**Motorized roll stabilizer head for cameras**

**Who needs it and why**
- Owner-operators, film schools and rental houses fly cameras on body-worn sleds. The sled steadies pan and tilt, but the horizon still leans.
- They want a powered head between sled and camera that keeps the picture level about the lens axis. We sell it from our catalogue at 300 a year.

**Performance**
- Camera up to 3 kg, held even when 10 mm out of balance
- Roll ±60° from level, at 180°/s
- Takes cameras whose balance point is 35 to 70 mm above their base and up to 15 mm off centre, adjusted without tools
- Survives a hand's 100 N on the camera support, or 8.5 N m about the roll axis at the end of travel
- 14.8 V battery on board, 5 W average draw, 4 hours' run; also accepts 8 to 18 V from outside

**Fits**
- Sled clamp for a dovetail 43 mm across the base, 37 mm across the top and 10 mm high, flanks 30° from upright; at least 125 mm of it free for trimming
- 1/4-20 UNC threads toward sled and camera
- Our customers' size 0B push-pull plugs for power, joystick and accessories

**Limits**
- Packed, with battery: 260 x 130 x 190 mm, 1.5 kg
- Location dust, no rain
- Battery approved to UN 38.3 and IEC 62133
- A rental workshop can change battery, motor or electronics with hand tools and no soldering

**Cost**
- Works cost under €850, list price about €2,000

**Maker**
- A small camera-support firm with general machining, sheet-metal, printing and assembly benches. Local suppliers cast, mould, extrude, weld, wind springs, coat, and build electronics.

**Design reasoning**

**What the camera asks of the roll axis**

A 3 kg camera weighs 29.4 N. At 10 mm out of balance it needs 29.4 x 0.010 = 0.29 N m, continuously. Speed is easy: 180°/s is only 30 rpm. The hard loads come from hands. 100 N on the tip of a cantilevered support bends everything back to the sled, and 8.5 N m arrives at the end stop.

**Motor behind the camera**

The roll axis should pass through the camera's balance point, so the camera hangs in a cradle about that axis. One option is a curved track underneath. For a balance point 70 mm up and a 10 mm plate its radius is 80 mm, and ±60° spans 2 x 80 x sin 60° = 139 mm, over the 130 mm limit. A second bearing in front would have to surround the lens and suit every barrel. I put one motor behind the camera and let the cradle reach forward. The price is bending in the shaft and bearings.

The fixed side is an L: a dovetail rail with an upright housing at its rear. The moving side is another L: rotor, cross clamp, two rods and camera plate. The axis is 128 mm above the rail's underside.

**Torque without gears**

A 5:1 belt would allow a smaller motor, but with a 12 mm pinion the driven pulley is 60 mm across, as big as a direct-drive motor, and the belt adds stretch. I choose a bought frameless outer-rotor set: stator 50 x 10 mm, 24 slots, 28 poles, rated 0.4 N m. A 40 mm stator of the same length gives about 0.4 x (40/50)² = 0.26 N m, which is too little. Buying the wound stator and magnet ring avoids winding tools; we make only the metal around them.

Commutation needs the rotor's angle. A sensor on the shaft's end would block the way for wires, so two Hall sensors on an arc-shaped board face the ends of the rotor magnets instead.

**Bearings 20.5 mm apart**

A 6902 sits in front and a 6901 behind. The worst case has the camera's weight over its screw at the front of the travel, 100.5 mm ahead of the front bearing, and 100 N down on the plate's tip, 117.5 mm ahead.

- Front: (29.4 x 121 + 100 x 138) / 20.5 = about 850 N
- Rear: (29.4 x 100.5 + 100 x 117.5) / 20.5 = about 720 N

Against static ratings of 2.25 and 1.46 kN that leaves factors of 2.6 and 2. The rear one can't grow: the motor's M4 threads, on a 30 mm circle, leave 1 mm of metal outside its seat. A wave washer preloads the pair with 60 N, so nothing is shimmed.

The shaft is stainless 303 with a 9 mm bore. At the 15 mm front journal, 14.7 N m over a section modulus of 288 mm³ is 51 MPa.

**Stopping a hand**

A lug on the rotor shell runs in a groove of the motor base and meets a rubber buffer at ±63°, 3° beyond the driven range. At 26.3 mm radius, 8.5 N m is 323 N. The lug is lightly loaded. Rubber alone would see 323 N on 1.8 x 4.6 mm, about 39 MPa, and the groove is 5.6 mm wide, so it would squeeze past the lug. The buffer is therefore only 2 mm thick and lies on a ledge, and below it the groove ends in metal at ±65°. Once the rubber has given 0.9 mm, the lug bears on 1.8 x 2.6 mm of aluminium at 69 MPa, against a yield of about 275. The rubber has 1 mm free beside it, so it hardly loads the groove's thin outer wall. The price is a harder knock.

**Hanging and balancing the camera**

Two 15 x 12 mm carbon rods at the usual 60 mm spacing slide in split bores in the cross clamp. A ratchet lever closes each. At 1 N m, an M4 thread pulls about 1,250 N, so with 0.15 friction each rod holds at least 2 x 0.15 x 1,250 = 375 N. The scale on the housing reads the plate's depth under the axis, 30 to 78 mm. With both levers open nothing grips the platform: on plain rods the camera could come down on fingers on the rail or, with the cradle swung over, slide out of the clamp. So each rod ends in a 19 mm cap that meets the top of the clamp at 78. That leaves 26 mm between the camera screw's head and the rail, and the cap clears the gyro's box by 1.5 mm. An M4 screw holds it to an insert bonded into the rod, so it comes off to free the platform.

A 3 kg camera and its platform, let fall the full 48 mm, bring about 1.5 J. Stopped within 1 mm, that is 750 N a rod, or 2 MPa in the insert's epoxy. On the rear bearing it is 1,500 x 54.5 / 20.5 = about 4 kN even with the camera screw fully back, far over its 1.46. The camera can still drop that far, so a hand belongs on it before the levers are opened. That is no cure: the rods still need a friction drag that carries the camera.

The 9.5 mm camera plate has lengthwise slots and a cross slot with 35 mm of travel. The camera screw's collar runs in a 6.5 mm deep channel, leaving 3 mm of plate above it. Beside the cross slot only 2 mm of full-height edge remains on each side; 4.1 N m there gives about 54 MPa, well inside 6061-T6.

**Housing, rail and battery**

The housing is 39 mm deep, so the camera plate's lugs pass 3 mm ahead of it. The controller stands upright in a bay open to the front. The 14.8 V, 2.6 Ah pack hangs behind, sunk 4.4 mm into the housing, which leaves a 2.1 mm web to the bay. The upright is weakest where the motor's leads gather: 53 mm of width, 8.6 mm thick, carries 18 N m at 28 MPa.

The rail and foot are one piece, with 143 mm of dovetail clear ahead of the foot. Triangular windows take out weight and leave diagonal ribs. The weakest section, near the first window's tip, carries 13.3 N m at just under 110 MPa, against a yield of about 275.

**What 300 a year and €850 decide**

A die for the housing at perhaps €20,000 would add €67 to each head of the first year, and the motor seat would still need machining. So the structural parts we make are milled or turned: the shaft from stainless steel, its nut from brass, the rest from 6061-T6, anodised. That asks for open pockets, corner radii a cutter can leave, and bearing seats bored in one chucking. Lids and badge are laser-cut 5052. The battery case is printed in PA12 powder, which needs no mould. Pads and buffers are laser-cut. The three FR4 circuit boards are reflow-soldered. Motor set, bearings, levers, rods, sockets, switch and battery pack are bought.

**Wires through a moving joint**

Travel is ±60°, so wires may twist and no slip ring is needed. A six-wire lead passes through a silicone sleeve in the shaft to the camera's gyro and two accessory sockets. A slit grommet holds it at the front. Phase, thermistor and encoder leads pass the motor base into a slot in the housing. Battery, rocker and accessory plugs each have their own size. The four signal plugs are alike and share a safe pin order.

**Assembly and service**

The motor is built on the bench: bearings and stator on the base, then the rotor through them, then the shaft nut from behind. Its leads are laid in the open wire way before it is screwed on. Cross clamp, gyro board, controller and covers follow, then the camera platform with its rod caps, the rail and the battery. The modules are joined by screws, plugs and the two clamping levers. The battery leaves by one plug and four M3 screws; with its cage off, the motor's screws come out from behind.

**Check against the brief**

- 3 kg, 10 mm out of balance: met on the motor's rating, 0.4 against 0.29 N m. The torque constant must be measured; it may be nearer 0.41 than 0.48 N m per ampere.
- ±60°: met, with the buffers at ±63°. 180°/s: to be tested with a camera.
- Balance point: met, 30 to 78 mm high and 17.5 mm each way, without tools.
- 100 N on the support: to be tested, because the shaft's press seat in the rotor grips over only 4.4 mm; its hold under 14 N m must be worked out first. Bearings, shaft, upright, rail and camera plate hold by calculation.
- 8.5 N m at the stop: met by calculation, with 69 MPa on the groove's metal ends; the knock is to be tested.
- 5 W: to be tested; it may be 7 W at full rated torque. 4 hours: met without accessories, as 14.8 x 2.6 = 38 Wh gives 5 hours even at 7 W. Accessories drawing their full 0.5 A cut this below 4 hours.
- 8 to 18 V: missed at 8 V. The series diode leaves the DRV8313 bridge less than the 8 V it needs, so one for lower voltage must replace it. The rest is to be tested. Peak torque of 0.8 N m needs a charged battery, and may be out of reach at 0.41 N m per ampere.
- Dovetail, 1/4-20 threads and 0B sockets: met, with 143 mm of rail free.
- Size: met at about 232 x 112 x 158 mm, over lead, levers and motor, with the plate at 78 on its scale. Raised fully, the rods and their caps stand 198 mm high, so it packs lowered.
- Mass: met by calculation. About 1.4 kg is close to the 1.5 kg limit and rests partly on estimates, so a complete head must be weighed.
- Dust: to be tested. There is a labyrinth at the motor but no seal; the USB opening needs a plug and the open bearings need shields.
- Battery approvals: met by buying an approved pack.
- Service: modules unplug and unscrew, but a new motor or controller needs the encoder sweep, so far done at the works. The firmware must let a workshop run it.
- Cost: not costed. One bought motor set, no dies or moulds and no slip ring serve it. Quotes and machining times have yet to be totalled against €850.

Still open: there is no brake, so the cradle swings freely when off; it needs a parking lock. A forward pull above 60 N squeezes the wave washer and shifts the rotor by up to 1 mm; a hand's 100 N calls for a stiffer washer. The rocker is the only stop switch, and the buyer must be asked whether that is enough.

design.py (build123d, millimetres) builds the pieces and their assembly, and ends with product, the parts list, where each made piece names the folder of its shop programs. Its other words: bodies: what moves as one, the first standing still; joins: how the copies of a body hold; joints: a tree, each at 0 in the pose drawn; after: joints that move first; holds_by: the pair that keeps a setting, or hand, or load; flexible: thin and springy; stops: copies that meet at the end of a range; cables: drawn only; order: each copy with the way it comes from, and how far; show: about six seconds of the product at work; stands: false if it is held, hung or bolted down; mounted: what a wall, door or bench holds; comes_out: pulls right out; hosted: borne by the machine named in part_of; part_of: the larger machine; carries: the load of its use; yearly: how many are made in a year; spec: the ratings, loads, sizes and flows of such a product; drives: what moves each axis; tools: tool points with their payload; tolerances: datums, sizes and fits that matter, by piece. Part 1 of 3:

FILE: design.py
"""Single-axis camera stabilizer head: a direct-drive roll motor on an electronics housing, carrying a camera plate on two carbon rods."""
import math
from itertools import product as pairs

from build123d import *


# ---- Main sizes. x runs along the roll axis from the housing's rear face, toward the lens.
AXIS_H = 128  # roll axis above the rail's underside
WIDTH = 79
ROLL_POSE = -2
ROLL_RANGE, STOP_MARGIN = 60, 3  # driven each way from level; the buffers lie a little beyond
TICK_DEPTH = 0.2
LEAD_IN, POST_EDGE, THIN_EDGE, PILOT_EDGE = 0.4, 0.3, 0.2, 0.3  # chamfers

# ---- Threads: major diameter, pitch, tap drill. UNC is the 1/4-20 camera thread of ISO 1222.
M2, M2_5, M3, M4, M5 = (2, 0.4, 1.6), (2.5, 0.45, 2.05), (3, 0.5, 2.5), (4, 0.7, 3.3), (5, 0.8, 4.2)
UNC = (6.35, 1.27, 5.1)
DRILL_ON = 2  # pitches of plain hole under a blind thread
CLEAR_M2_5, CLEAR_M3, CLEAR_M4 = 2.9, 3.4, 4.5
CBORE_M3, CBORE_M4, CSINK_M2_5 = 6, 8, 5.6
PIN_D, PIN_L, PIN_IN, PIN_SEAT_D = 2, 6, 3, 2.05  # ISO 2338 dowels, set in retaining compound
PIN_SLIP_D, PIN_SLIP_DEPTH = 2.1, 3.4

# ---- Base plate: a dovetail rail with the foot at its rear end.
RAIL_L, RAIL_T, RAIL_W = 185, 10, 43
RAIL_BAND, RAIL_FLANK = 3.5, 30  # upright band under the top face; the flank's angle from upright
RAIL_RUNOUT = 3  # radius at which band and flank end against the foot
BAND_Z = RAIL_T - RAIL_BAND
TOE_Z = BAND_Z - RAIL_RUNOUT / math.tan(math.radians(RAIL_FLANK))
FOOT_Z, FOOT_TOP = 7, 15.5
BAY_X, BAY_PITCH, BAYS, BAY_L, BAY_W = 63.5, 49, 3, 39, 31
RIB_W, RIB_ANGLE, BAY_R = 8.6, 51, 1.7
RAIL_HOLES = [(BAY_X + k * BAY_PITCH / 2, 0) for k in range(2 * BAYS - 1)]
RAIL_SCALE, RAIL_TICKS = 110, (1.8, 3.2)
REGISTER_L, REGISTER_W, REGISTER_H, REGISTER_R, REGISTER_X = 22, 40, 1, 4.5, 18
REGISTER_PLAY = 0.05
FOOT_SCREWS = list(pairs((7.5, 25), (-32, 32)))
FOOT_CBORE, FOOT_THREAD = 4.3, 9.2
HOLLOW_X, HOLLOW, HOLLOW_R, HOLLOW_DEPTH = 20, (32, 32), 5.5, 12.5  # lightening pocket under the foot

# ---- Housing. Heights are measured from the roll axis.
HOUSING_D, UPRIGHT_T = 39, 13
HOUSING_BOTTOM, STEP_Z, SHOULDER_Z = FOOT_TOP - AXIS_H, -23, -5.3
EDGE_R, BOSS_R, BOSS_BLEND = 4, 24.5, 5.2
SADDLE_R = 31
HEIGHT_SCALE, HEIGHT_TICKS = (28, 78), (2.3, 3.5)  # reads the plate's distance under the axis
TOP_HOLE_X, TOP_THREAD = 6.3, 8
MOTOR_SCREW_R, MOTOR_CBORE = 15, 7
SEAT_X, PILOT_D = 11, 46  # the motor's seat
BAY_FLOOR_X, BAY_HALF, BAY_BOTTOM, BAY_TOP, BAY_CORNER = 6.5, 36.5, -109, -34.5, 5.2  # electronics bay
BLOCK_Y, BLOCK_R, BLOCK_LOW, BLOCK_HIGH = 27.5, 3, -98.5, -43  # corner blocks for the screws
LEDGE_X, LEDGE_LOW, LEDGE_HIGH = 13, -86, -54  # ledges under the controller
COVER_T, COVER_W, COVER_H, COVER_R, COVER_PLAY = 2, 76, 78.5, 4.2, 0.2  # the rebate's sizes
COVER_Z = (BAY_BOTTOM + BAY_TOP) / 2
COVER_SCREWS = list(pairs((-33, 33), (-33.5, 33.5)))
COVER_THREAD = 5
WIRE_SLOT_W, WIRE_SLOT_L, WIRE_CUT_D, WIRE_CUT_W, WIRE_CUT_Z = 10.5, 24, 32, 5, -40  # wire way behind the motor
NUT_ROOM_D, NUT_ROOM_X, NUT_ROOM_DROP = 19, 3, 8  # room for the shaft's nut, and for the wires to turn down behind it
LEAD_ROOM, LEAD_ROOM_Z = (26, 8.6), -19.8  # gathers the motor's leads into the wire way
USB_AT, USB_PORT, USB_R = (16, -70), (9, 12), 2.2  # opening in the far wall for a USB micro-B plug, 8.5 x 10.6
SOCKET_Z, SOCKET_PITCH = -101.3, 17
SOCKETS_AT = [(k * SOCKET_PITCH, SOCKET_Z) for k in (-1, 0, 1)]
SWITCH_AT, SWITCH_CUT, SWITCH_CUT_R = (30, -89.5), (8.5, 13.7), 0.55
SWITCH_WALL, SWITCH_ROOM_X, SWITCH_ROOM, SWITCH_ROOM_R = 2, 24, (10.5, 18), 2.2
SWITCH_ROOM_AT = (SWITCH_WALL - WIDTH / 2 + SWITCH_ROOM[0] / 2, SWITCH_AT[1])

# ---- Battery and its cage.
BATTERY_Z, BATTERY_W, BATTERY_H, BATTERY_R = -51, 76.6, 70.6, 2.5
SEAM_X, REAR_SHELL_D, FRONT_SHELL_D = -5, 12, 9.4  # the front shell's sunk part
SHELL_WALL, SHELL_EDGE = 1, 1.5
BATTERY_PLAY = 0.2
RECESS_D = SEAM_X + FRONT_SHELL_D
LAP_L, LAP_T, LAP_IN, LAP_PLAY = 70, 0.8, 4, 0.2  # lips that are glued into the rear shell
PACK = (74, 66, 18.7)  # four 18650 cells side by side with their protection board, wrapped
CELL_PAD = (54, 14, 1)  # foam, squeezed to 0.7 by the pack
LEAD_Y, LEAD_Z, LEAD_D, GROMMET_NECK, GROMMET_FLANGE = SOCKET_PITCH / 2, -96, 4, 4.5, 7.5  # the lead's outlet
BADGE_L, BADGE_T, BADGE_EYE, BADGE_HOLE, BADGE_WAIST, BADGE_END = 39, 0.5, 13.5, 7.5, 7.4, 8.5
BADGE_EYE_X = (BADGE_EYE - BADGE_L) / 2
POST_D, POST_L, POST_Y, POST_Z = 8, 8, 35.5, 41
POSTS = list(pairs((-POST_Y, POST_Y), (-POST_Z, POST_Z)))
FRAME_T, FRAME_H, FRAME_LIP, FRAME_BLEND = 12, 74, 1.6, 3.2
FRAME_WINDOW, FRAME_WINDOW_R = (68, 62.5), 3.2
FRAME_CBORE, FRAME_THREAD = 5, 6
GASKET_T = 2  # foam, squeezed to 1.4 by the cage
FRAME_X = -POST_L - FRAME_T

# ---- Motor: stations along x.
MOTOR_D, MOTOR_BEVEL = 60, (3, 1.5)  # the bevel's radial and axial size
FLANGE_X, SHELL_X, CAP_X, CAP_FACE_X, CRADLE_X = (13.2, 19.3), 20, 36.5, 43, 44
LIP_D, LIP_X, SHELL_REBATE = 58.3, 20.4, (58.8, 0.7)  # a step on the motor base enters the shell's rebate as a labyrinth
# bore, outside, width, outside of the inner ring
FRONT_BEARING, FRONT_BEARING_X = (15, 28, 7, 19.2), 31.5  # 6902, pressed in
REAR_BEARING, REAR_BEARING_X = (12, 24, 6, 15.8), 11.5  # 6901; its outer ring slides
FRONT_SEAT_D, REAR_SEAT_D = FRONT_BEARING[1] - 0.01, REAR_BEARING[1] + 0.01  # the middles of 28 M7 and 24 H7
WAVE, WAVE_ROOM, WAVE_FREE = (23.6, 19.8, 0.4), 1.4, 2  # wave washer: preloads the bearings with 60 N
WAVE_X, HUB_END_X = REAR_BEARING_X + REAR_BEARING[2], FRONT_BEARING_X + FRONT_BEARING[2]
HUB_D, HUB_FLAT, HUB_SHOULDER_D, HUB_LAND_D, HUB_RELIEF = 32, 0.5, 36, 20, (25.5, 1)  # the flat clocks the stator
BOND = 0.04  # play of a bonded seat
STATOR_D, STATOR_X, STATOR_L, SLOTS = 50, 23.5, 10, 24
TOOTH_W, TOOTH_TIP, SLOT_MOUTH, COIL_W, COIL_END = 2.2, 1, 1.6, 4.4, 2.3
SHELL_ID, RING_ID, RING_L = 57.4, 54.2, 11  # the magnets overhang the stator by 1 for the encoder
POLES, MAGNET_T, MAGNET_ARC = 28, 1.65, 10.4
SKIRT_X, SKIRT_ID, WEB_X = STATOR_X + STATOR_L, 51.5, 39.2
SHELL_PIN_L, SHELL_PIN_X, SHELL_NOTCH_L = 4, 35.3, 2.4  # a radial dowel clocks the shell on the cap
SHAFT_X, SHAFT_BORE, SHAFT_WAIST_D, SHAFT_SEAT_D, SHAFT_PRESS = 7.5, 9, 14.8, 17.5, 0.05
SHAFT_HEAD_D, SHAFT_HEAD_L, PILOT_PLAY = 22, 3, 0.04
NUT_PITCH, NUT_D, NUT_L, NUT_FLATS, NOSE_L = 0.75, 17, 3.5, 15, 0.4  # M12 x 0.75; the hexagon stands clear of the motor base
STOP_RADII, STOP_HALF, STOP_L, STOP_ROOT, STOP_BLEND = (25.4, 27.2), 15, 4.7, 2.3, 2.2  # the stop lug on the shell's rear edge
GROOVE_RADII, GROOVE_X, GROOVE_CORNER = (22.7, 28.3), 14.9, 1  # its groove in the motor base; the lug passes inside the corner radius
BUFFER_X, BUFFER_RADII, BUFFER_ARC, BUFFER_ROOT_D, BUFFER_T, BUFFER_PLAY = 17.9, (23.7, 28.1), 25, 7.6, 2, 0.1  # a rubber buffer on a ledge at each end of it
BUFFER_FACE = ROLL_RANGE + STOP_MARGIN + STOP_HALF  # degrees from the top
STOP_FACE = BUFFER_FACE + 2  # the groove's metal ends stop the lug once a buffer has given way
CRADLE_SCREW_R, CRADLE_PIN_R = 18, 19
MOTOR_PIN_AT, PHASE_AT, PHASE_HOLE = (-17.5, 9), (8.8, -18), 4  # y, z
SLEEVE_WALL, SLEEVE_GRIP, SLEEVE_PROUD = 0.4, 0.04, 0.2  # silicone sleeves in the wire holes
ANCHOR_L, ANCHOR_SLIT = 4, 0.2  # slit grommet that holds the wires in the shaft's mouth
MOTOR_THREAD, BOARD_THREAD = 9.2, 3.8

# ---- Encoder: two linear Hall sensors face the ends of the rotor's magnets, three quarters of a pole pair apart
ENCODER_X, ENCODER_T, ENCODER_RADII, ENCODER_HALF, ENCODER_TURN = 19, 1, (18.4, 28.2), 32, -15  # turned from the bottom, away from the phase wires
ENCODER_CORNER, ENCODER_PLAY = 2.3, 0.2
HALL_R, HALL_APART = 25.3, 270 / (POLES / 2)
ENCODER_SCREW_R, ENCODER_SCREW_ANGLE, WAFER_HEAD = 21, 24, (4, 0.5)
PAD_R, PAD_PITCH, PAD_SLOT_W = 20.4, 2.7, 3  # the lead leaves backward, by a slot in the motor base
ENCODER_PADS = [((k - 1.5) * PAD_PITCH, -PAD_R) for k in range(4)]

# ---- Cross clamp, from the middle of its rear face.
ROD_D, ROD_ID, ROD_L, ROD_PLAY, ROD_X, ROD_Y = 15, 12, 101, 0.04, 9.5, 30  # 15 mm camera rods at the 60 mm lightweight spacing
ROD_CAP, ROD_CAP_SEAT, ROD_INSERT_L = (19, 3), (20, 0.5), 10  # caps on the rods' upper ends meet the clamp with the plate at its lowest
CLAMP_D, WING_H, BOX_W, BOX_H, BOX_R, BOX_BLEND = 25.5, 30, 38, 50, 3, 4.5
WINDOW_H, WINDOW_X, WINDOW_Y, WINDOW_R = 17.5, 13.2, 27.7, 3
SLIT, LEVER_X, LEVER_THREAD_Y = 1.2, 20, 20.5  # slit and thread
POCKET_W, POCKET_H, POCKET_R, POCKET_X = 32, 44, 3.2, 5.5
SHELF_X, SHELF_Z, SHELF_GAP, CLAMP_BORE, HEAD_ROOM = 9, -16, 13, 12, 0.3
TOP_SOCKET_X, TOP_SOCKET_Y = 13, 7.2
TOP_NUT_SEAT = (11.5, 0.8)  # the top sockets come from inside, and their nuts lie on top
LID_T, LID_W = 2, 54
LID_SCREWS = list(pairs((-22.5, 22.5), (-10, 10)))
SENSOR = (28, 19, 1)
SENSOR_Z, SENSOR_SCREWS, SENSOR_HEADER = -12, [(-9.5, -6.7), (9.5, -6.7)], (0, 5.3)
PIGTAIL_HEADERS = [(side * 9.6, SENSOR_HEADER[1]) for side in (-1, 1)]  # for the top sockets

# ---- Clamping levers.
WASHER = (8, 4.3, 0.5)  # ISO 7092 M4
LEVER_HUB, LEVER_H, LEVER_L, LEVER_BLADE, LEVER_TIP, LEVER_ANGLE, STUD_L = (7.5, 7), 16, 19.5, 10.5, 3.1, 34, 18

# ---- Camera plate, from the line of the rods on its underside.
PLATE_DROP = 78  # top face under the roll axis
PLATE_T, PLATE_W, PLATE_L, PLATE_R = 9.5, 52, 99, 3.2
LUG_R, LUG_H, LUG_BLEND, LUG_FLOOR, LAND_X, NOTCH_W = 11.5, 14.5, 3.5, 1, 14.5, 21
RELIEF_W = 48
ROD_SEAT_D = 15.1  # room for epoxy: the rods are bonded while a cross clamp holds them parallel
PLATE_SCALE_X, PLATE_SCALE, PLATE_TICKS = 26, 65, (2, 4.5)
SLOT_W, SLOTS_X = 4.8, ((36, 55), (82, 72))  # each from its closed end to its threaded entry
CROSS_SLOT_X, CROSS_TRAVEL = 63.8, 35  # balances the camera sideways
CHANNEL_W, CHANNEL_DEPTH = 13, 6.5  # guides the screw's collar
PLATE_UNC = [(21.5, 0), *[(entry, 0) for _, entry in SLOTS_X], (CROSS_SLOT_X, CROSS_TRAVEL / 2), (93.5, -20), (93.5, 0), (93.5, 20)]
PLATE_M5 = list(pairs((50.5, 77), (-21.5, 21.5)))
PLATE_WINDOWS = [[(20.5, 9.5), (38.5, 23.5), (20.5, 23.5)],
                 [(26.5, 10.5), (53, 10.5), (53, 17), (48.5, 17), (44, 24.1)],
                 [(74.5, 10.5), (87.5, 10.5), (87.5, 25), (79.5, 16.5), (74.5, 16.5)]]
PLATE_WINDOW_R = 2.1
CAMERA_THREAD_L, CAMERA_NECK, CAMERA_COLLAR = 4.3, (4.5, 3.2), (12, 6.8)  # 4.5 proud when tight, to ISO 1222
CAMERA_HEAD, CAMERA_BOSS, D_RING_R, D_RING_WIRE, D_RING_IN = (20, 1.5), (11, 2.5), 8.8, 1.8, 2.5  # the head stands clear under the plate, with its folding ring
D_RING_Z = -CAMERA_NECK[1] - CAMERA_COLLAR[1] - CAMERA_HEAD[1] - D_RING_WIRE / 2

# ---- Push-pull connectors, size 0B: M9 x 0.6 with flats.
SOCKET_THREAD, SOCKET_PITCH_MM, SOCKET_FLATS, SOCKET_THREAD_L, SOCKET_PLAY = 9, 0.6, 8.2, 9, 0.1
SOCKET_FLANGE, SOCKET_BODY, SOCKET_L, SOCKET_NUT = (10, 1.2), (8, 14), 17.5, (11, 2)
PLUG_D, PLUG_L, PLUG_NOSE, PLUG_NUT = 9.2, 27.5, (7, 9), 6.5

# ---- Rocker switch.
SWITCH_RIM, SWITCH_BODY, SWITCH_TILT, SWITCH_TABS, SWITCH_TAB = (15, 10.5, 1.5), (13.2, 8.2, 10.5), 11, (0, 5), (0.8, 2.8, 6)

POWER_WIRE, WIRE, SIGNAL_WIRE = 1.3, 1, 0.7  # outside diameters of 24, 26 and 30 AWG silicone wire

# ---- Controller and its wire-to-board connectors
CONTROLLER, CONTROLLER_Z, CONTROLLER_THREAD = (71, 48, 1.6), -70, 5.3
CONTROLLER_SCREWS = list(pairs((-31.5, 31.5), (-20, 20)))
# length, width, height of the header; height of the plug's top
JST_PH2, JST_PH3, JST_PH4 = (8, 5, 6.6, 8.6), (10, 5, 6.6, 8.6), (12, 5, 6.6, 8.6)
JST_GH2, JST_GH3, JST_GH4, JST_GH6 = (5.7, 4.2, 4.1, 6), (7, 4.2, 4.1, 6), (8.2, 4.2, 4.1, 6), (10.7, 4.2, 4.1, 6)
BATTERY_HEADER, ROCKER_HEADER, ACCESSORY_HEADER = (-9, -18.5), (-17.7, -4), (-22, 19)
SIGNAL_HEADERS = {"sensor": (10.5, 19), "encoder": (21.5, 19), "expansion": (5, -18.5), "joystick": (17, -18.5)}
MOTOR_HEADER, THERMISTOR_HEADER = (-1, 19), (-12, 19)

DOWN = (Align.CENTER, Align.CENTER, Align.MAX)
UP = (Align.CENTER, Align.CENTER, Align.MIN)


# ---------------------------------------------------------------- features used by several pieces
def square(radius):
    """Four places on a circle, at 45 degrees to the axes."""
    a = radius * math.sqrt(0.5)
    return list(pairs((-a, a), (-a, a)))


def bore(d, depth, lead_in=0):
    """A flat-bottomed hole down from each current location."""
    Cylinder(d / 2, depth, align=DOWN, mode=Mode.SUBTRACT)
    if lead_in:
        Cone(d / 2, d / 2 + lead_in, lead_in, align=DOWN, mode=Mode.SUBTRACT)


def tapped(thread, depth):
    """A blind thread with the plain hole under it."""
    d, pitch, drill = thread
    bore(d, depth)
    bore(drill, depth + DRILL_ON * pitch)


def facing(point, normal):
    return Location(Plane(point, z_dir=normal))


def rounded(points, radii):
    """A polygon whose corners have the radii given, in order."""
    with BuildSketch() as outline:
        with BuildLine():
            Polyline(*points, close=True)
        make_face()
        for point, r in zip(points, radii):
            if r:
                fillet(outline.vertices().sort_by_distance((*point, 0))[0], r)
    face = outline.sketch.face()
    return Sketch([face if face.normal_at().Z > 0 else -face])


def both_sides(half):
    """A symmetric outline from the (x, y, radius) corners of its right half."""
    corners = half + [(-x, y, r) for x, y, r in reversed(half)]
    return rounded([c[:2] for c in corners], [c[2] for c in corners])


def engrave(plane, first, last, lengths):
    """Millimetre ticks as 90 degree grooves, every fifth longer. The plane's x runs along the scale, y into the metal, z along the ticks."""
    for length, marks in zip(lengths, ([k for k in range(first, last + 1) if k % 5], [k for k in range(first, last + 1) if k % 5 == 0])):
        with BuildSketch(plane) as grooves:
            with Locations(*[(k, 0) for k in marks]):
                Polygon((0, TICK_DEPTH), (-2 * TICK_DEPTH, -TICK_DEPTH), (2 * TICK_DEPTH, -TICK_DEPTH), align=None)
        extrude(grooves.sketch, amount=length, dir=plane.z_dir, mode=Mode.SUBTRACT)


def turned(outside, inside=()):
    """A half section of (diameter, z) corners, to revolve about z."""
    with BuildSketch(Plane.XZ) as section:
        with BuildLine():
            Polyline(*[(d / 2, z) for d, z in (*outside, *inside)], close=True)
        make_face()
    return section.sketch


def ring(od, bore_d, length, edge=0):
    with BuildPart() as part:
        with BuildSketch():
            Circle(od / 2)
            Circle(bore_d / 2, mode=Mode.SUBTRACT)
        extrude(amount=length)
        if edge:
            chamfer(part.edges().filter_by(GeomType.CIRCLE), edge)
    return part.part


def double_d(d, flats):
    with BuildSketch() as outline:
        Circle(d / 2)
        Rectangle(flats, d, mode=Mode.INTERSECT)
    return outline.sketch


def socket_hole():
    return double_d(SOCKET_THREAD + SOCKET_PLAY, SOCKET_FLATS + SOCKET_PLAY)


def battery_room():
    with BuildSketch() as outline:
        RectangleRounded(BATTERY_W + 2 * BATTERY_PLAY, BATTERY_H + 2 * BATTERY_PLAY, BATTERY_R + BATTERY_PLAY)
    return outline.sketch


def polar(radius, angle):
    """A place so many degrees anticlockwise from the top."""
    return -radius * math.sin(math.radians(angle)), radius * math.cos(math.radians(angle))


def sector(radii, first, last):
    """A part of a ring, between two angles from the top."""
    with BuildSketch() as outline:
        with BuildLine():
            for radius in radii:
                CenterArc((0, 0), radius, 90 + first, last - first)
            for angle in (first, last):
                Line(*[polar(radius, angle) for radius in radii])
        make_face()
    face = outline.sketch.face()
    return Sketch([face if face.normal_at().Z > 0 else -face])


# ---------------------------------------------------------------- fixed link
def bay_window():
    """One of the two triangular windows of a bay, about the bay's middle."""
    slope, off = math.tan(math.radians(RIB_ANGLE)), RIB_W / 2 / math.cos(math.radians(RIB_ANGLE))
    corners = [(-BAY_L / 2, -BAY_W / 2), ((BAY_W / 2 - off) / slope, -BAY_W / 2), (-BAY_L / 2, BAY_L / 2 * slope - off)]
    return rounded(corners, [BAY_R] * 3)


def rail_windows():
    window = bay_window()
    return [Location((BAY_X + k * BAY_PITCH, 0), turn) * window for turn in (0, 180) for k in range(BAYS)]


def make_base_plate():
    windows = rail_windows()
    with BuildPart() as base:
        Box(RAIL_L, RAIL_W, RAIL_T, align=(Align.MIN, Align.CENTER, Align.MIN))
        # dovetail flanks, which run out ahead of the foot
        with BuildSketch(Plane.YZ.offset(HOUSING_D + RAIL_RUNOUT)):
            with Locations((-RAIL_W / 2, 0), (RAIL_W / 2, 0)):
                Polygon((0, TOE_Z), (RAIL_RUNOUT, BAND_Z), (RAIL_RUNOUT, RAIL_T), (-RAIL_RUNOUT, RAIL_T), (-RAIL_RUNOUT, BAND_Z), align=None)
        extrude(amount=RAIL_L, mode=Mode.SUBTRACT)
        with Locations(*[(HOUSING_D + RAIL_RUNOUT, y, BAND_Z) for y in (-RAIL_W / 2, RAIL_W / 2)]):
            Cylinder(RAIL_RUNOUT, RAIL_BAND, align=UP, mode=Mode.SUBTRACT)
            Cone(0, RAIL_RUNOUT, BAND_Z - TOE_Z, align=DOWN, mode=Mode.SUBTRACT)
        with BuildSketch():
            add(windows)
        extrude(amount=RAIL_T, mode=Mode.SUBTRACT)
        with Locations(*[(x, y, RAIL_T) for x, y in RAIL_HOLES]):
            bore(UNC[0], RAIL_T)
        # foot, with the register that locates the housing
        with Locations((0, 0, FOOT_Z)):
            Box(HOUSING_D, WIDTH, FOOT_TOP - FOOT_Z, align=(Align.MIN, Align.CENTER, Align.MIN))
        with BuildSketch(Plane.XY.offset(FOOT_TOP)):
            with Locations((REGISTER_X, 0)):
                RectangleRounded(REGISTER_L - 2 * REGISTER_PLAY, REGISTER_W - 2 * REGISTER_PLAY, REGISTER_R - REGISTER_PLAY)
        extrude(amount=REGISTER_H)
        with BuildSketch():
            with Locations((HOLLOW_X, 0)):
                RectangleRounded(*HOLLOW, HOLLOW_R)
        extrude(amount=HOLLOW_DEPTH, mode=Mode.SUBTRACT)
        with Locations(*[facing((x, y, FOOT_Z), (0, 0, -1)) for x, y in FOOT_SCREWS]):
            bore(CLEAR_M4, FOOT_TOP - FOOT_Z)
            bore(CBORE_M4, FOOT_CBORE)
        engrave(Plane((BAY_X + RAIL_SCALE, RAIL_RUNOUT - RAIL_W / 2, RAIL_T), x_dir=(-1, 0, 0), z_dir=(0, 0, -1)), 0, RAIL_SCALE, RAIL_TICKS)
    return base.part


def upright_outline():
    with BuildSketch() as outline:
        add(both_sides([(WIDTH / 2, HOUSING_BOTTOM, 0), (WIDTH / 2, SHOULDER_Z, EDGE_R), (BOSS_R, SHOULDER_Z, BOSS_BLEND), (BOSS_R, 0, 0)]))
        Circle(BOSS_R)
    return outline.sketch


def step_outline():
    with BuildSketch() as outline:
        add(both_sides([(WIDTH / 2, HOUSING_BOTTOM, 0), (WIDTH / 2, STEP_Z, EDGE_R)]))
        Circle(SADDLE_R, mode=Mode.SUBTRACT)
    return outline.sketch


def bay_outline(low, high):
    """The electronics bay, with its four corners left standing below low and above high."""
    return both_sides([(BLOCK_Y, BAY_BOTTOM, BAY_CORNER), (BLOCK_Y, low, BLOCK_R), (BAY_HALF, low, BAY_CORNER),
                       (BAY_HALF, high, BAY_CORNER), (BLOCK_Y, high, BLOCK_R), (BLOCK_Y, BAY_TOP, BAY_CORNER)])


def wire_slot():
    with BuildSketch() as slot:
        with Locations((0, -WIRE_SLOT_L / 2)):
            SlotCenterToCenter(WIRE_SLOT_L, WIRE_SLOT_W, rotation=90)
    return slot.sketch


def nut_room():
    with BuildSketch() as room:
        Circle(NUT_ROOM_D / 2)
        with Locations((0, -NUT_ROOM_DROP / 2)):
            SlotCenterToCenter(NUT_ROOM_DROP, WIRE_SLOT_W, rotation=90)
    return room.sketch


def lead_room():
    with BuildSketch() as room:
        with Locations((0, LEAD_ROOM_Z)):
            SlotOverall(*LEAD_ROOM)
    return room.sketch


def make_housing():
    front, rear, below = (1, 0, 0), (-1, 0, 0), (0, 0, -1)
    with BuildPart() as housing:
        extrude(Plane.YZ * upright_outline(), amount=UPRIGHT_T, dir=front)
        extrude(Plane.YZ.offset(UPRIGHT_T) * step_outline(), amount=HOUSING_D - UPRIGHT_T, dir=front)
        # electronics bay, open to the front
        extrude(Plane.YZ.offset(LEDGE_X) * bay_outline(BLOCK_LOW, BLOCK_HIGH), amount=HOUSING_D, dir=front, mode=Mode.SUBTRACT)
        extrude(Plane.YZ.offset(BAY_FLOOR_X) * bay_outline(LEDGE_LOW, LEDGE_HIGH), amount=HOUSING_D, dir=front, mode=Mode.SUBTRACT)
        with BuildSketch(Plane.YZ.offset(HOUSING_D)):
            with Locations((0, COVER_Z)):
                RectangleRounded(COVER_W, COVER_H, COVER_R)
        extrude(amount=-COVER_T, mode=Mode.SUBTRACT)
        with Locations(*[facing((HOUSING_D - COVER_T, y, COVER_Z + z), front) for y, z in COVER_SCREWS]):
            tapped(M2_5, COVER_THREAD)
        with Locations(*[facing((LEDGE_X, y, CONTROLLER_Z + z), front) for y, z in CONTROLLER_SCREWS]):
            tapped(M3, CONTROLLER_THREAD)
        # motor seat, room for the shaft's nut and the leads, wire way down into the bay
        with Locations(facing((UPRIGHT_T, 0, 0), front)):
            bore(PILOT_D, UPRIGHT_T - SEAT_X, PILOT_EDGE)
        with Locations(facing((SEAT_X, *MOTOR_PIN_AT), front)):
            bore(PIN_SLIP_D, PIN_SLIP_DEPTH)
        extrude(Plane.YZ.offset(NUT_ROOM_X) * nut_room(), amount=UPRIGHT_T - NUT_ROOM_X, dir=front, mode=Mode.SUBTRACT)
        extrude(Plane.YZ.offset(BAY_FLOOR_X) * lead_room(), amount=UPRIGHT_T - BAY_FLOOR_X, dir=front, mode=Mode.SUBTRACT)
        extrude(Plane.YZ.offset(BAY_FLOOR_X) * wire_slot(), amount=UPRIGHT_T - BAY_FLOOR_X, mode=Mode.SUBTRACT)
        with Locations(facing((BAY_FLOOR_X + WIRE_CUT_W, 0, WIRE_CUT_Z), front)):
            bore(WIRE_CUT_D, WIRE_CUT_W)
        # rear face: motor screws, battery recess, cage screws, sockets
        with Locations(*[facing((0, y, z), rear) for y, z in square(MOTOR_SCREW_R)]):
            bore(CLEAR_M4, UPRIGHT_T)
            bore(CBORE_M4, MOTOR_CBORE)
        with BuildSketch(Plane.YZ):
            with Locations((0, BATTERY_Z)):
                add(battery_room())
        extrude(amount=RECESS_D, mode=Mode.SUBTRACT)
        with Locations(*[facing((0, y, BATTERY_Z + z), rear) for y, z in POSTS]):
            tapped(M3, FRAME_THREAD)
        with BuildSketch(Plane.YZ):
            with Locations(*SOCKETS_AT):
                add(socket_hole())
        extrude(amount=BAY_FLOOR_X, mode=Mode.SUBTRACT)
        # underside and top
        with BuildSketch(Plane.XY.offset(HOUSING_BOTTOM)):
            with Locations((REGISTER_X, 0)):
                RectangleRounded(REGISTER_L, REGISTER_W, REGISTER_R)
        extrude(amount=REGISTER_H + HEAD_ROOM, mode=Mode.SUBTRACT)
        with Locations(*[facing((x, y, HOUSING_BOTTOM), below) for x, y in FOOT_SCREWS]):
            tapped(M4, FOOT_THREAD)
        with Locations((TOP_HOLE_X, 0, BOSS_R)):
            tapped(UNC, TOP_THREAD)
        # near wall: switch and height scale; far wall: USB port
        with BuildSketch(Plane.YZ.offset(SWITCH_ROOM_X)):
            with Locations(SWITCH_ROOM_AT):
                RectangleRounded(*SWITCH_ROOM, SWITCH_ROOM_R)
        extrude(amount=HOUSING_D, mode=Mode.SUBTRACT)
        with BuildSketch(Plane.XZ.offset(WIDTH / 2)):
            with Locations(SWITCH_AT):
                RectangleRounded(*SWITCH_CUT, SWITCH_CUT_R)
        extrude(amount=-SWITCH_WALL, mode=Mode.SUBTRACT)
        with BuildSketch(Plane.XZ.offset(-WIDTH / 2)):
            with Locations(USB_AT):
                RectangleRounded(*USB_PORT, USB_R)
        extrude(amount=WIDTH / 2 - BAY_HALF, mode=Mode.SUBTRACT)
        engrave(Plane((HOUSING_D, -WIDTH / 2, 0), x_dir=(0, 0, 1), z_dir=rear), -HEIGHT_SCALE[1], -HEIGHT_SCALE[0], HEIGHT_TICKS)
    return housing.part


def make_housing_cover():
    with BuildPart() as cover:
        with BuildSketch():
            RectangleRounded(COVER_W - 2 * COVER_PLAY, COVER_H - 2 * COVER_PLAY, COVER_R - COVER_PLAY)
        extrude(amount=COVER_T)
        with Locations(*[(y, z, COVER_T) for y, z in COVER_SCREWS]):
            CounterSinkHole(CLEAR_M2_5 / 2, CSINK_M2_5 / 2, counter_sink_angle=90)
    return cover.part


def make_controller_board():
    with BuildPart() as board:
        with BuildSketch():
            RectangleRounded(*CONTROLLER[:2], 2)
            with Locations(*CONTROLLER_SCREWS):
                Circle(3.2 / 2, mode=Mode.SUBTRACT)
        extrude(amount=CONTROLLER[2])
    return board.part


# ---------------------------------------------------------------- battery and cage
def frame_outline():
    edge, ear = WIDTH / 2, POST_Y - POST_D / 2
    with BuildSketch() as outline:
        add(both_sides([(ear, -FRAME_H / 2, FRAME_BLEND), (ear, -POST_Z, 0), (edge, -POST_Z, 0), (edge, POST_Z, 0), (ear, POST_Z, 0), (ear, FRAME_H / 2, FRAME_BLEND)]))
        with Locations(*POSTS):
            Circle(POST_D / 2)
    return outline.sketch


def make_battery_frame():
    with BuildPart() as frame:
        with BuildSketch():
            add(frame_outline())
            RectangleRounded(*FRAME_WINDOW, FRAME_WINDOW_R, mode=Mode.SUBTRACT)
        extrude(amount=FRAME_T)
        extrude(Plane.XY.offset(FRAME_LIP) * battery_room(), amount=FRAME_T, mode=Mode.SUBTRACT)
        with Locations(*[facing((y, z, 0), (0, 0, -1)) for y, z in POSTS]):
            bore(CLEAR_M3, FRAME_T)
            bore(CBORE_M3, FRAME_CBORE)
    return frame.part


def make_post():
    return ring(POST_D, CLEAR_M3, POST_L, POST_EDGE)


def make_battery_pad():
    with BuildPart() as gasket:
        with BuildSketch():
            RectangleRounded(BATTERY_W, BATTERY_H, BATTERY_R)
            RectangleRounded(*FRAME_WINDOW, FRAME_WINDOW_R, mode=Mode.SUBTRACT)
        extrude(amount=GASKET_T)
    return gasket.part


def shell_form(depth, inset=0):
    """The outside of a battery shell, or with an inset its inside, from the seam up."""
    with BuildPart() as form:
        with BuildSketch():
            RectangleRounded(BATTERY_W - 2 * inset, BATTERY_H - 2 * inset, BATTERY_R - inset)
        extrude(amount=depth - inset)
        fillet(form.faces().sort_by(Axis.Z)[-1].edges(), SHELL_EDGE - inset)
    return form.part


def battery_shell(depth, notch_x):
    """Half of the battery's case, with half of the hole for the grommet's neck."""
    with BuildPart() as shell:
        add(shell_form(depth))
        add(shell_form(depth, SHELL_WALL), mode=Mode.SUBTRACT)
        with Locations((notch_x, -BATTERY_H / 2)):
            Box(GROMMET_NECK, 4 * SHELL_WALL, GROMMET_NECK, mode=Mode.SUBTRACT)
    return shell.part


def make_battery_rear_shell():
    return battery_shell(REAR_SHELL_D, -LEAD_Y)


def make_battery_front_shell():
    wall, floor = BATTERY_H / 2 - SHELL_WALL, FRONT_SHELL_D - SHELL_WALL
    back = wall - LAP_PLAY - LAP_T
    with BuildPart() as shell:
        with BuildSketch(Plane.YZ):  # a lip along the top and the bottom; the pack lies between the two
            Polygon((back, floor), (back, -LAP_IN), (back + LAP_T - LEAD_IN, -LAP_IN), (back + LAP_T, LEAD_IN - LAP_IN), (back + LAP_T, 0), (wall, 0), (wall, floor), align=None)
            mirror(about=Plane.YZ)
        extrude(amount=LAP_L / 2, both=True)
        with Locations((LEAD_Y, -wall)):
            Box(GROMMET_FLANGE + 2 * LAP_PLAY, 4 * SHELL_WALL, 2 * LAP_IN, mode=Mode.SUBTRACT)
        add(battery_shell(FRONT_SHELL_D, LEAD_Y))
    return shell.part


def make_battery_plate():
    """The red badge plate, left blank."""
    eye, end = BADGE_EYE_X, (BADGE_L - BADGE_END) / 2
    with BuildPart() as plate:
        with BuildSketch() as outline:
            with Locations((eye, 0)):
                Circle(BADGE_EYE / 2)
            with Locations((end, 0)):
                Circle(BADGE_END / 2)
            root = (eye + BADGE_EYE / 2 * math.sin(math.radians(25)), BADGE_EYE / 2 * math.cos(math.radians(25)))
            with BuildLine():
                ThreePointArc(root, (BADGE_L / 6, BADGE_WAIST / 2), (end, BADGE_END / 2))
                mirror(about=Plane.XZ)
                Line(root, (root[0], -root[1]))
                Line((end, BADGE_END / 2), (end, -BADGE_END / 2))
            make_face()
            with Locations((eye, 0)):
                Circle(BADGE_HOLE / 2, mode=Mode.SUBTRACT)
        extrude(outline.sketch, amount=BADGE_T, dir=(0, 0, 1))
    return plate.part


def make_battery_pack():
    width, height, thickness = PACK
    with BuildPart() as pack:
        with BuildSketch(Plane.XZ):
            with Locations((0, thickness / 2)):
                SlotOverall(width, thickness)
        extrude(amount=height / 2, both=True)
        fillet(pack.faces().filter_by(Axis.Y).edges(), 1)
    return pack.part


def make_cell_pad():
    with BuildPart() as pad:
        with BuildSketch():
            RectangleRounded(*CELL_PAD[:2], 1)
        extrude(amount=CELL_PAD[2])
    return pad.part


def make_lead_grommet():
    w, stem, d = SHELL_WALL + 0.05, BATTERY_Z - BATTERY_H / 2 - LEAD_Z, 5.8
    with BuildPart() as grommet:
        revolve(turned([(0, 0), (d, 0), (d, stem + 2), (d - 1.8, stem + d / 2), (0, stem + d / 2)]), Axis.Z)
        Box(GROMMET_NECK, GROMMET_NECK, w, align=DOWN)
        with Locations((0, 0, -w)):
            Box(GROMMET_FLANGE, GROMMET_FLANGE, 0.8, align=DOWN)
        with Locations(facing((0, 0, stem), (0, -1, 0))):
            Cylinder(d / 2 - 0.2, 5, align=UP)
            Cylinder(LEAD_D / 2, 5, align=UP, mode=Mode.SUBTRACT)
        with Locations((0, 0, stem + 1)):
            bore(3.2, 2 * stem)
    return grommet.part


# ---------------------------------------------------------------- roll motor; each piece's z runs along the roll axis
def motor_base_section():
    r, a = MOTOR_BEVEL
    hub, pilot, c, land = HUB_D - BOND, PILOT_D - PILOT_PLAY, LEAD_IN, (WAVE_X + WAVE_ROOM, FRONT_BEARING_X - HUB_RELIEF[1])
    outside = [(pilot - 2 * PILOT_EDGE, SEAT_X), (pilot, SEAT_X + PILOT_EDGE), (pilot, FLANGE_X[0]), (MOTOR_D - 2 * r, FLANGE_X[0]), (MOTOR_D, FLANGE_X[0] + a),
               (MOTOR_D, FLANGE_X[1]), (LIP_D, FLANGE_X[1]), (LIP_D, LIP_X), (HUB_SHOULDER_D, LIP_X), (HUB_SHOULDER_D, STATOR_X),
               (hub, STATOR_X), (hub, HUB_END_X - c), (hub - 2 * c, HUB_END_X)]
    inside = [(FRONT_SEAT_D + 2 * c, HUB_END_X), (FRONT_SEAT_D, HUB_END_X - c), (FRONT_SEAT_D, FRONT_BEARING_X), (HUB_RELIEF[0], FRONT_BEARING_X), (HUB_RELIEF[0], land[1]),
              (HUB_LAND_D, land[1]), (HUB_LAND_D, land[0]), (REAR_SEAT_D, land[0]), (REAR_SEAT_D, SEAT_X + c), (REAR_SEAT_D + 2 * c, SEAT_X)]
    return [[(d, x - SEAT_X) for d, x in side] for side in (outside, inside)]


BUFFER_ROOT = (GROOVE_RADII[1] - BUFFER_ROOT_D / 2, BUFFER_FACE + BUFFER_ARC)  # radius, angle from the top
ENCODER_SCREWS = [polar(ENCODER_SCREW_R, 180 + side * ENCODER_SCREW_ANGLE) for side in (-1, 1)]
ENCODER = Rot(0, 0, ENCODER_TURN)


def stop_groove():
    """The arc that the stop lug runs in, with a round seat for a buffer at each end."""
    radius, angle = BUFFER_ROOT
    with BuildSketch() as groove:
        add(sector(GROOVE_RADII, -angle, angle))
        with Locations(polar(radius, -angle), polar(radius, angle)):
            Circle(BUFFER_ROOT_D / 2)
    return groove.sketch


def lug_groove():
    """The deeper part of the groove, whose flat ends stop the lug."""
    with BuildSketch() as groove:
        add(sector(GROOVE_RADII, -STOP_FACE, STOP_FACE))
        fillet(groove.vertices(), GROOVE_CORNER)
    return groove.sketch


def encoder_outline(grow=0):
    inner, outer = ENCODER_RADII
    half = ENCODER_HALF + math.degrees(grow / inner)
    with BuildSketch() as outline:
        add(sector((inner - grow, outer + grow), 180 - half, 180 + half))
        fillet(outline.vertices(), ENCODER_CORNER)
    return outline.sketch


def pad_slot():
    with BuildSketch() as slot:
        with Locations((0, -PAD_R)):
            SlotCenterToCenter(3 * PAD_PITCH, PAD_SLOT_W)
    return slot.sketch


def make_motor_base():
    rear, front = (0, 0, -1), (0, 0, 1)
    with BuildPart() as base:
        revolve(turned(*motor_base_section()), Axis.Z)
        with Locations((0, (HUB_D - BOND) / 2 - HUB_FLAT, STATOR_X - SEAT_X)):
            Box(HUB_D, HUB_D, HUB_END_X - STATOR_X, align=(Align.CENTER, Align.MIN, Align.MIN), mode=Mode.SUBTRACT)
        extrude(Plane.XY.offset(BUFFER_X - SEAT_X) * stop_groove(), amount=LIP_X - BUFFER_X, dir=front, mode=Mode.SUBTRACT)
        extrude(Plane.XY.offset(GROOVE_X - SEAT_X) * lug_groove(), amount=LIP_X - GROOVE_X, dir=front, mode=Mode.SUBTRACT)
        # the encoder's seat, the slot for its lead and its two threads
        extrude(Pos(0, 0, ENCODER_X - SEAT_X) * ENCODER * encoder_outline(ENCODER_PLAY), amount=LIP_X - ENCODER_X, dir=front, mode=Mode.SUBTRACT)
        extrude(ENCODER * pad_slot(), amount=ENCODER_X - SEAT_X, dir=front, mode=Mode.SUBTRACT)
        with Locations(*[ENCODER * facing((y, z, 0), rear) for y, z in ENCODER_SCREWS]):
            bore(M2[0], ENCODER_X - SEAT_X)
        with Locations(*[facing((y, z, 0), rear) for y, z in square(MOTOR_SCREW_R)]):
            tapped(M4, MOTOR_THREAD)
        with Locations(facing((*MOTOR_PIN_AT, 0), rear)):
            bore(PIN_SEAT_D, PIN_IN)
        with Locations(facing((*PHASE_AT, 0), rear)):
            bore(PHASE_HOLE, LIP_X - SEAT_X)
    return base.part


def make_stop_buffer():
    with BuildPart() as buffer:
        with BuildSketch():
            add(sector(BUFFER_RADII, BUFFER_FACE, BUFFER_ROOT[1]))
            with Locations(polar(*BUFFER_ROOT)):
                Circle((BUFFER_ROOT_D - BUFFER_PLAY) / 2)
        extrude(amount=BUFFER_T)
    return buffer.part


def make_stator_core():
    tip = STATOR_D / 2 - TOOTH_TIP
    with BuildPart() as core:
        with BuildSketch():
            Circle(STATOR_D / 2)
            Circle(tip, mode=Mode.SUBTRACT)
            with PolarLocations(tip, SLOTS, start_angle=180 / SLOTS):
                Rectangle(4 * TOOTH_TIP, SLOT_MOUTH, mode=Mode.SUBTRACT)
            with PolarLocations(0, SLOTS):
                Rectangle(tip + TOOTH_TIP / 2, TOOTH_W, align=(Align.MIN, Align.CENTER))
            Circle(HUB_SHOULDER_D / 2)
            Circle(HUB_D / 2, mode=Mode.SUBTRACT)
            with Locations((0, HUB_D / 2)):  # the bore's flat
                Rectangle(HUB_D / 3, 2 * HUB_FLAT)
        extrude(amount=STATOR_L)
    return core.part


def make_stator_winding():
    root, top = HUB_SHOULDER_D / 2 + 0.3, STATOR_D / 2 - TOOTH_TIP - 0.3
    with BuildPart() as coil:
        with BuildSketch(Plane.YZ.offset(root)):
            with Locations((0, STATOR_L / 2)):
                RectangleRounded(COIL_W, STATOR_L + 2 * COIL_END, COIL_W / 2 - 0.3)
                Rectangle(TOOTH_W, STATOR_L, mode=Mode.SUBTRACT)
        extrude(amount=top - root)
    with BuildPart() as winding:
        with PolarLocations(0, SLOTS):
            add(coil.part)
        with Locations((0, 0, 0.3 - COIL_END)):  # the links from coil to coil
            add(ring(2 * root + 3, 2 * root + 1, 1))
    return winding.part


def rotor_cap_section():
    r, a = MOTOR_BEVEL
    skirt, c = SHELL_ID - BOND, LEAD_IN
    outside = [(skirt - 2 * c, SKIRT_X), (skirt, SKIRT_X + c), (skirt, CAP_X), (MOTOR_D - 0.4, CAP_X), (MOTOR_D, CAP_X + 0.2), (MOTOR_D, CAP_FACE_X - a),
               (MOTOR_D - 2 * r, CAP_FACE_X), (PILOT_D, CAP_FACE_X), (PILOT_D, CRADLE_X)]
    inside = [(SHAFT_SEAT_D + 2 * c, CRADLE_X), (SHAFT_SEAT_D, CRADLE_X - c), (SHAFT_SEAT_D, WEB_X), (SKIRT_ID, WEB_X), (SKIRT_ID, SKIRT_X)]
    return [[(d, x - SKIRT_X) for d, x in side] for side in (outside, inside)]


def make_rotor_cap():
    top = CRADLE_X - SKIRT_X
    with BuildPart() as cap:
        revolve(turned(*rotor_cap_section()), Axis.Z)
        with Locations(*[(y, z, top) for y, z in square(CRADLE_SCREW_R)]):
            bore(M3[0], CRADLE_X - WEB_X)
        with Locations((0, -CRADLE_PIN_R, top)):
            bore(PIN_SEAT_D, PIN_IN)
        with Locations(facing((0, -SHELL_ID / 2, SHELL_PIN_X - SKIRT_X), (0, -1, 0))):
            bore(PIN_SEAT_D, SHELL_PIN_L)
    return cap.part


def rotor_shell_section():
    """The shell as turned, with a whole collar at the rear; the stop lug is what the mill leaves of it."""
    length, c, (inner, outer) = CAP_X - SHELL_X, THIN_EDGE, STOP_RADII
    outside = [(2 * outer, -STOP_L), (2 * outer, 0), (MOTOR_D - 2 * c, 0), (MOTOR_D, c), (MOTOR_D, length - c), (MOTOR_D - 2 * c, length)]
    inside = [(SHELL_ID + 2 * c, length), (SHELL_ID, length - c), (SHELL_ID, STOP_ROOT), (2 * inner, STOP_ROOT), (2 * inner, -STOP_L)]
    return outside, inside


def shell_opening():
    """The shell's bore, less the root of the stop lug."""
    with BuildSketch() as opening:
        Circle(SHELL_ID / 2)
        add(sector((STOP_RADII[0], MOTOR_D / 2), -STOP_HALF, STOP_HALF), mode=Mode.SUBTRACT)
        fillet(opening.vertices().group_by(Axis.Y)[-1], STOP_BLEND)
    return opening.sketch


def make_rotor_shell():
    with BuildPart() as shell:
        revolve(turned(*rotor_shell_section()), Axis.Z)
        extrude(shell_opening(), amount=STOP_ROOT, dir=(0, 0, 1), mode=Mode.SUBTRACT)
        extrude(sector((STOP_RADII[0] - 1, MOTOR_D / 2), STOP_HALF, 360 - STOP_HALF), amount=STOP_L, dir=(0, 0, -1), mode=Mode.SUBTRACT)
        add(ring(SHELL_REBATE[0], 2 * STOP_RADII[1], SHELL_REBATE[1]), mode=Mode.SUBTRACT)
        with Locations((0, -MOTOR_D / 2, CAP_X - SHELL_X)):
            Box(PIN_SLIP_D, 2 * SHELL_PIN_L, SHELL_NOTCH_L, align=DOWN, mode=Mode.SUBTRACT)
    return shell.part


def make_rotor_ring():  # the motor set's steel ring with its magnets, north and south in turn
    with BuildPart() as rotor:
        add(ring(SHELL_ID - BOND, RING_ID, RING_L, THIN_EDGE))
        with BuildSketch():
            with PolarLocations(0, POLES):
                add(sector((RING_ID / 2 - MAGNET_T, RING_ID / 2 + THIN_EDGE), -MAGNET_ARC / 2, MAGNET_ARC / 2))
        extrude(amount=RING_L)
    return rotor.part


def shaft_section():
    rear, front, seat, head, c = REAR_BEARING[0], FRONT_BEARING[0], SHAFT_SEAT_D + SHAFT_PRESS, SHAFT_HEAD_D - PILOT_PLAY, LEAD_IN
    end = CRADLE_X + SHAFT_HEAD_L
    outside = [(rear - 1, SHAFT_X), (rear, SHAFT_X + 0.5), (rear, WAVE_X), (SHAFT_WAIST_D - 2 * c, WAVE_X), (SHAFT_WAIST_D, WAVE_X + c), (SHAFT_WAIST_D, FRONT_BEARING_X - 1),
               (front, FRONT_BEARING_X - 0.5), (front, HUB_END_X), (seat - 0.6, HUB_END_X), (seat, HUB_END_X + 0.6), (seat, CRADLE_X), (head, CRADLE_X), (head, end - c), (head - 2 * c, end)]
    inside = [(SHAFT_BORE + 2 * c, end), (SHAFT_BORE, end - c), (SHAFT_BORE, SHAFT_X + c), (SHAFT_BORE + 2 * c, SHAFT_X)]
    return [[(d, x - SHAFT_X) for d, x in side] for side in (outside, inside)]


def make_hollow_shaft():
    with BuildPart() as shaft:
        revolve(turned(*shaft_section()), Axis.Z)
    return shaft.part


SHAFT_THREAD = (0, REAR_BEARING_X - SHAFT_X + NUT_PITCH)


def nut_hexagon():
    with BuildSketch() as hexagon:
        RegularPolygon(NUT_FLATS / 2, 6, major_radius=False)
    return hexagon.sketch


def make_shaft_nut():
    d, body = REAR_BEARING[0], NUT_L - NOSE_L
    with BuildPart() as nut:
        revolve(turned([(d, 0), (NUT_D, 0), (NUT_D, body), (SHAFT_WAIST_D, body), (SHAFT_WAIST_D, NUT_L), (d, NUT_L)]), Axis.Z)
        extrude(nut_hexagon(), amount=NUT_L, mode=Mode.INTERSECT)
    return nut.part


def make_bearing_inner_ring(size):
    d, _, width, split = size
    return ring(split, d, width, 0.3)

def make_bearing_outer_ring(size):
    _, od, width, split = size
    with BuildPart() as outer:
        add(ring(od, split + 0.02, width))
        chamfer(outer.edges().filter_by(GeomType.CIRCLE).sort_by(SortBy.RADIUS)[-2:], 0.3)
    return outer.part


def make_wave_washer():
    od, bore_d, t = WAVE
    wave, turns = ((WAVE_ROOM + WAVE_FREE) / 2 - t) / 2, [math.radians(a) for a in range(0, 360, 10)]
    edges = [Edge.make_spline([(d / 2 * math.cos(a), d / 2 * math.sin(a), wave + wave * math.cos(3 * a)) for a in turns], periodic=True) for d in (bore_d, od)]
    with BuildPart() as washer:
        extrude(Face.make_surface_from_curves(*edges), amount=t, dir=(0, 0, 1))
    return washer.part


def make_sleeve(hole, length):
    return ring(hole + SLEEVE_GRIP, hole - 2 * SLEEVE_WALL, length + 2 * SLEEVE_PROUD)


def make_wire_anchor():
    with BuildPart() as anchor:
        with BuildSketch():
            Circle((SHAFT_BORE + SLEEVE_GRIP) / 2 - SLEEVE_WALL)
            RectangleRounded(2 * WIRE + 4 * SIGNAL_WIRE + BOND, WIRE + BOND, SIGNAL_WIRE / 2, mode=Mode.SUBTRACT)
            Rectangle(ANCHOR_SLIT, SHAFT_BORE, align=(Align.CENTER, Align.MIN), mode=Mode.SUBTRACT)
        extrude(amount=ANCHOR_L)
    return anchor.part


def make_encoder_board():
    with BuildPart() as board:
        with BuildSketch():
            add(encoder_outline())
            with Locations(*ENCODER_SCREWS):
                Circle(2.2 / 2, mode=Mode.SUBTRACT)
        extrude(amount=ENCODER_T)
    return board.part


# ---------------------------------------------------------------- cradle
def cross_outline(width):
    return both_sides([(BOX_W / 2, -BOX_H / 2, BOX_R), (BOX_W / 2, -WING_H / 2, BOX_BLEND), (width / 2, -WING_H / 2, 0),
                       (width / 2, WING_H / 2, 0), (BOX_W / 2, WING_H / 2, BOX_BLEND), (BOX_W / 2, BOX_H / 2, BOX_R)])


def deep_pocket():
    """The sensor pocket's floor, between and above the two shelves that carry the board's corners."""
    return both_sides([(SHELF_GAP / 2, -POCKET_H / 2, POCKET_R), (SHELF_GAP / 2, SHELF_Z, 1), (POCKET_W / 2, SHELF_Z, POCKET_R), (POCKET_W / 2, POCKET_H / 2, POCKET_R)])


def make_cross_clamp():
    front, rear, edge = (1, 0, 0), (-1, 0, 0), WIDTH / 2
    with BuildPart() as clamp:
        extrude(Plane.YZ * cross_outline(WIDTH), amount=CLAMP_D, dir=front)
        fillet([e for e in clamp.edges().filter_by(Axis.Z).group_by(Axis.X)[0] if abs(e.center().Y) > ROD_Y], ROD_X)
        # rod bores, each with a window, a slit and the lever's thread across it
        with Locations(*[facing((ROD_X, side * ROD_Y, up * WING_H / 2), (0, 0, up)) for side in (-1, 1) for up in (-1, 1)]):
            bore(ROD_D, WING_H)
            Cone(ROD_D / 2, ROD_D / 2 + 2 * LEAD_IN, 2 * LEAD_IN, mode=Mode.SUBTRACT)
        with Locations(*[(ROD_X, side * ROD_Y, WING_H / 2 + BOX_BLEND) for side in (-1, 1)]):  # seats for the rods' caps
            bore(ROD_CAP_SEAT[0], BOX_BLEND + ROD_CAP_SEAT[1])
        for side in (-1, 1):
            with BuildSketch(Plane.XZ.offset(-side * edge)):
                RectangleRounded(2 * WINDOW_X, WINDOW_H, WINDOW_R)
            extrude(amount=edge - WINDOW_Y - WINDOW_R, dir=(0, -side, 0), mode=Mode.SUBTRACT)
            with BuildSketch(Plane.YZ):
                with Locations((side * edge, 0)):
                    RectangleRounded(2 * (edge - WINDOW_Y), WINDOW_H, WINDOW_R)
            extrude(amount=ROD_X, mode=Mode.SUBTRACT)
            with Locations((CLAMP_D, side * ROD_Y, 0)):
                Box(2 * (CLAMP_D - ROD_X), SLIT, WING_H, mode=Mode.SUBTRACT)
            with Locations(facing((LEVER_X, side * edge, 0), (0, side, 0))):
                tapped(M4, edge - LEVER_THREAD_Y)
                bore(WASHER[1], edge - ROD_Y)
        # seat on the rotor
        with Locations(facing((0, 0, 0), rear)):
            bore(SHAFT_HEAD_D, SHAFT_HEAD_L + HEAD_ROOM, LEAD_IN)
            bore(CLAMP_BORE, POCKET_X)
        with Locations(*[facing((0, y, z), rear) for y, z in square(CRADLE_SCREW_R)]):
            bore(CLEAR_M3, POCKET_X)
        with Locations(facing((0, 0, -CRADLE_PIN_R), rear)):
            bore(PIN_SLIP_D, PIN_SLIP_DEPTH)
        # sensor pocket with its shelves, and the top sockets
        with BuildSketch(Plane.YZ.offset(SHELF_X)):
            RectangleRounded(POCKET_W, POCKET_H, POCKET_R)
        extrude(amount=CLAMP_D, mode=Mode.SUBTRACT)
        extrude(Plane.YZ.offset(POCKET_X) * deep_pocket(), amount=CLAMP_D, dir=front, mode=Mode.SUBTRACT)
        with Locations(*[facing((SHELF_X, y, SENSOR_Z + z), front) for y, z in SENSOR_SCREWS]):
            tapped(M2, BOARD_THREAD)
        with Locations(*[facing((CLAMP_D, y, z), front) for y, z in LID_SCREWS]):
            tapped(M2_5, COVER_THREAD)
        with BuildSketch(Plane.XY.offset(POCKET_H / 2)):
            with Locations((TOP_SOCKET_X, -TOP_SOCKET_Y), (TOP_SOCKET_X, TOP_SOCKET_Y)):
                add(socket_hole())
        extrude(amount=BOX_H, mode=Mode.SUBTRACT)
        with Locations(*[(TOP_SOCKET_X, side * TOP_SOCKET_Y, BOX_H / 2) for side in (-1, 1)]):
            bore(*TOP_NUT_SEAT)
    return clamp.part


def make_sensor_lid():
    with BuildPart() as lid:
        extrude(cross_outline(LID_W), amount=LID_T)
        with Locations(*[(y, z, LID_T) for y, z in LID_SCREWS]):
            CounterSinkHole(CLEAR_M2_5 / 2, CSINK_M2_5 / 2, counter_sink_angle=90)
    return lid.part


def make_sensor_board():
    with BuildPart() as board:
        with BuildSketch():
            RectangleRounded(*SENSOR[:2], 1)
            with Locations(*SENSOR_SCREWS):
                Circle(2.2 / 2, mode=Mode.SUBTRACT)
        extrude(amount=SENSOR[2])
    return board.part


def make_rod():
    return ring(ROD_D - ROD_PLAY, ROD_ID, ROD_L, 0.3)


def make_rod_insert():
    return ring(ROD_ID - BOND, M4[0], ROD_INSERT_L, 0.3)


def make_rod_cap():
    return ring(ROD_CAP[0], CLEAR_M4, ROD_CAP[1], 0.3)


def plate_outline():
    with BuildSketch() as outline:
        SlotCenterToCenter(2 * ROD_Y, 2 * LUG_R, rotation=90)
        Rectangle(PLATE_L, PLATE_W, align=(Align.MIN, Align.CENTER))
        with Locations((-ROD_X, 0)):  # the rear edge passes the rotor
            RectangleRounded(4 * LUG_BLEND, RELIEF_W, LUG_BLEND, align=(Align.MAX, Align.CENTER), mode=Mode.SUBTRACT)
        fillet(outline.vertices().group_by(Axis.X)[-1], PLATE_R)
        fillet([v for v in outline.vertices() if abs(v.X - LUG_R) < 0.01 and abs(abs(v.Y) - PLATE_W / 2) < 0.01], LUG_BLEND)
    return outline.sketch


def plate_windows():
    return [rounded([(x, side * y) for x, y in corners], [PLATE_WINDOW_R] * len(corners)) for corners in PLATE_WINDOWS for side in (-1, 1)]


def plate_slots():
    with BuildSketch() as slots:
        for closed, entry in SLOTS_X:
            with Locations(((closed + entry) / 2, 0)):
                SlotCenterToCenter(abs(entry - closed), SLOT_W)
        with Locations((CROSS_SLOT_X, 0)):
            SlotCenterToCenter(CROSS_TRAVEL, SLOT_W, rotation=90)
    return slots.sketch


def plate_channel():
    with BuildSketch() as channel:
        with Locations(((SLOTS_X[0][0] + SLOTS_X[1][0]) / 2, 0)):
            SlotCenterToCenter(SLOTS_X[1][0] - SLOTS_X[0][0], CHANNEL_W)
        with Locations((CROSS_SLOT_X, 0)):
            SlotCenterToCenter(CROSS_TRAVEL, CHANNEL_W, rotation=90)
    return channel.sketch
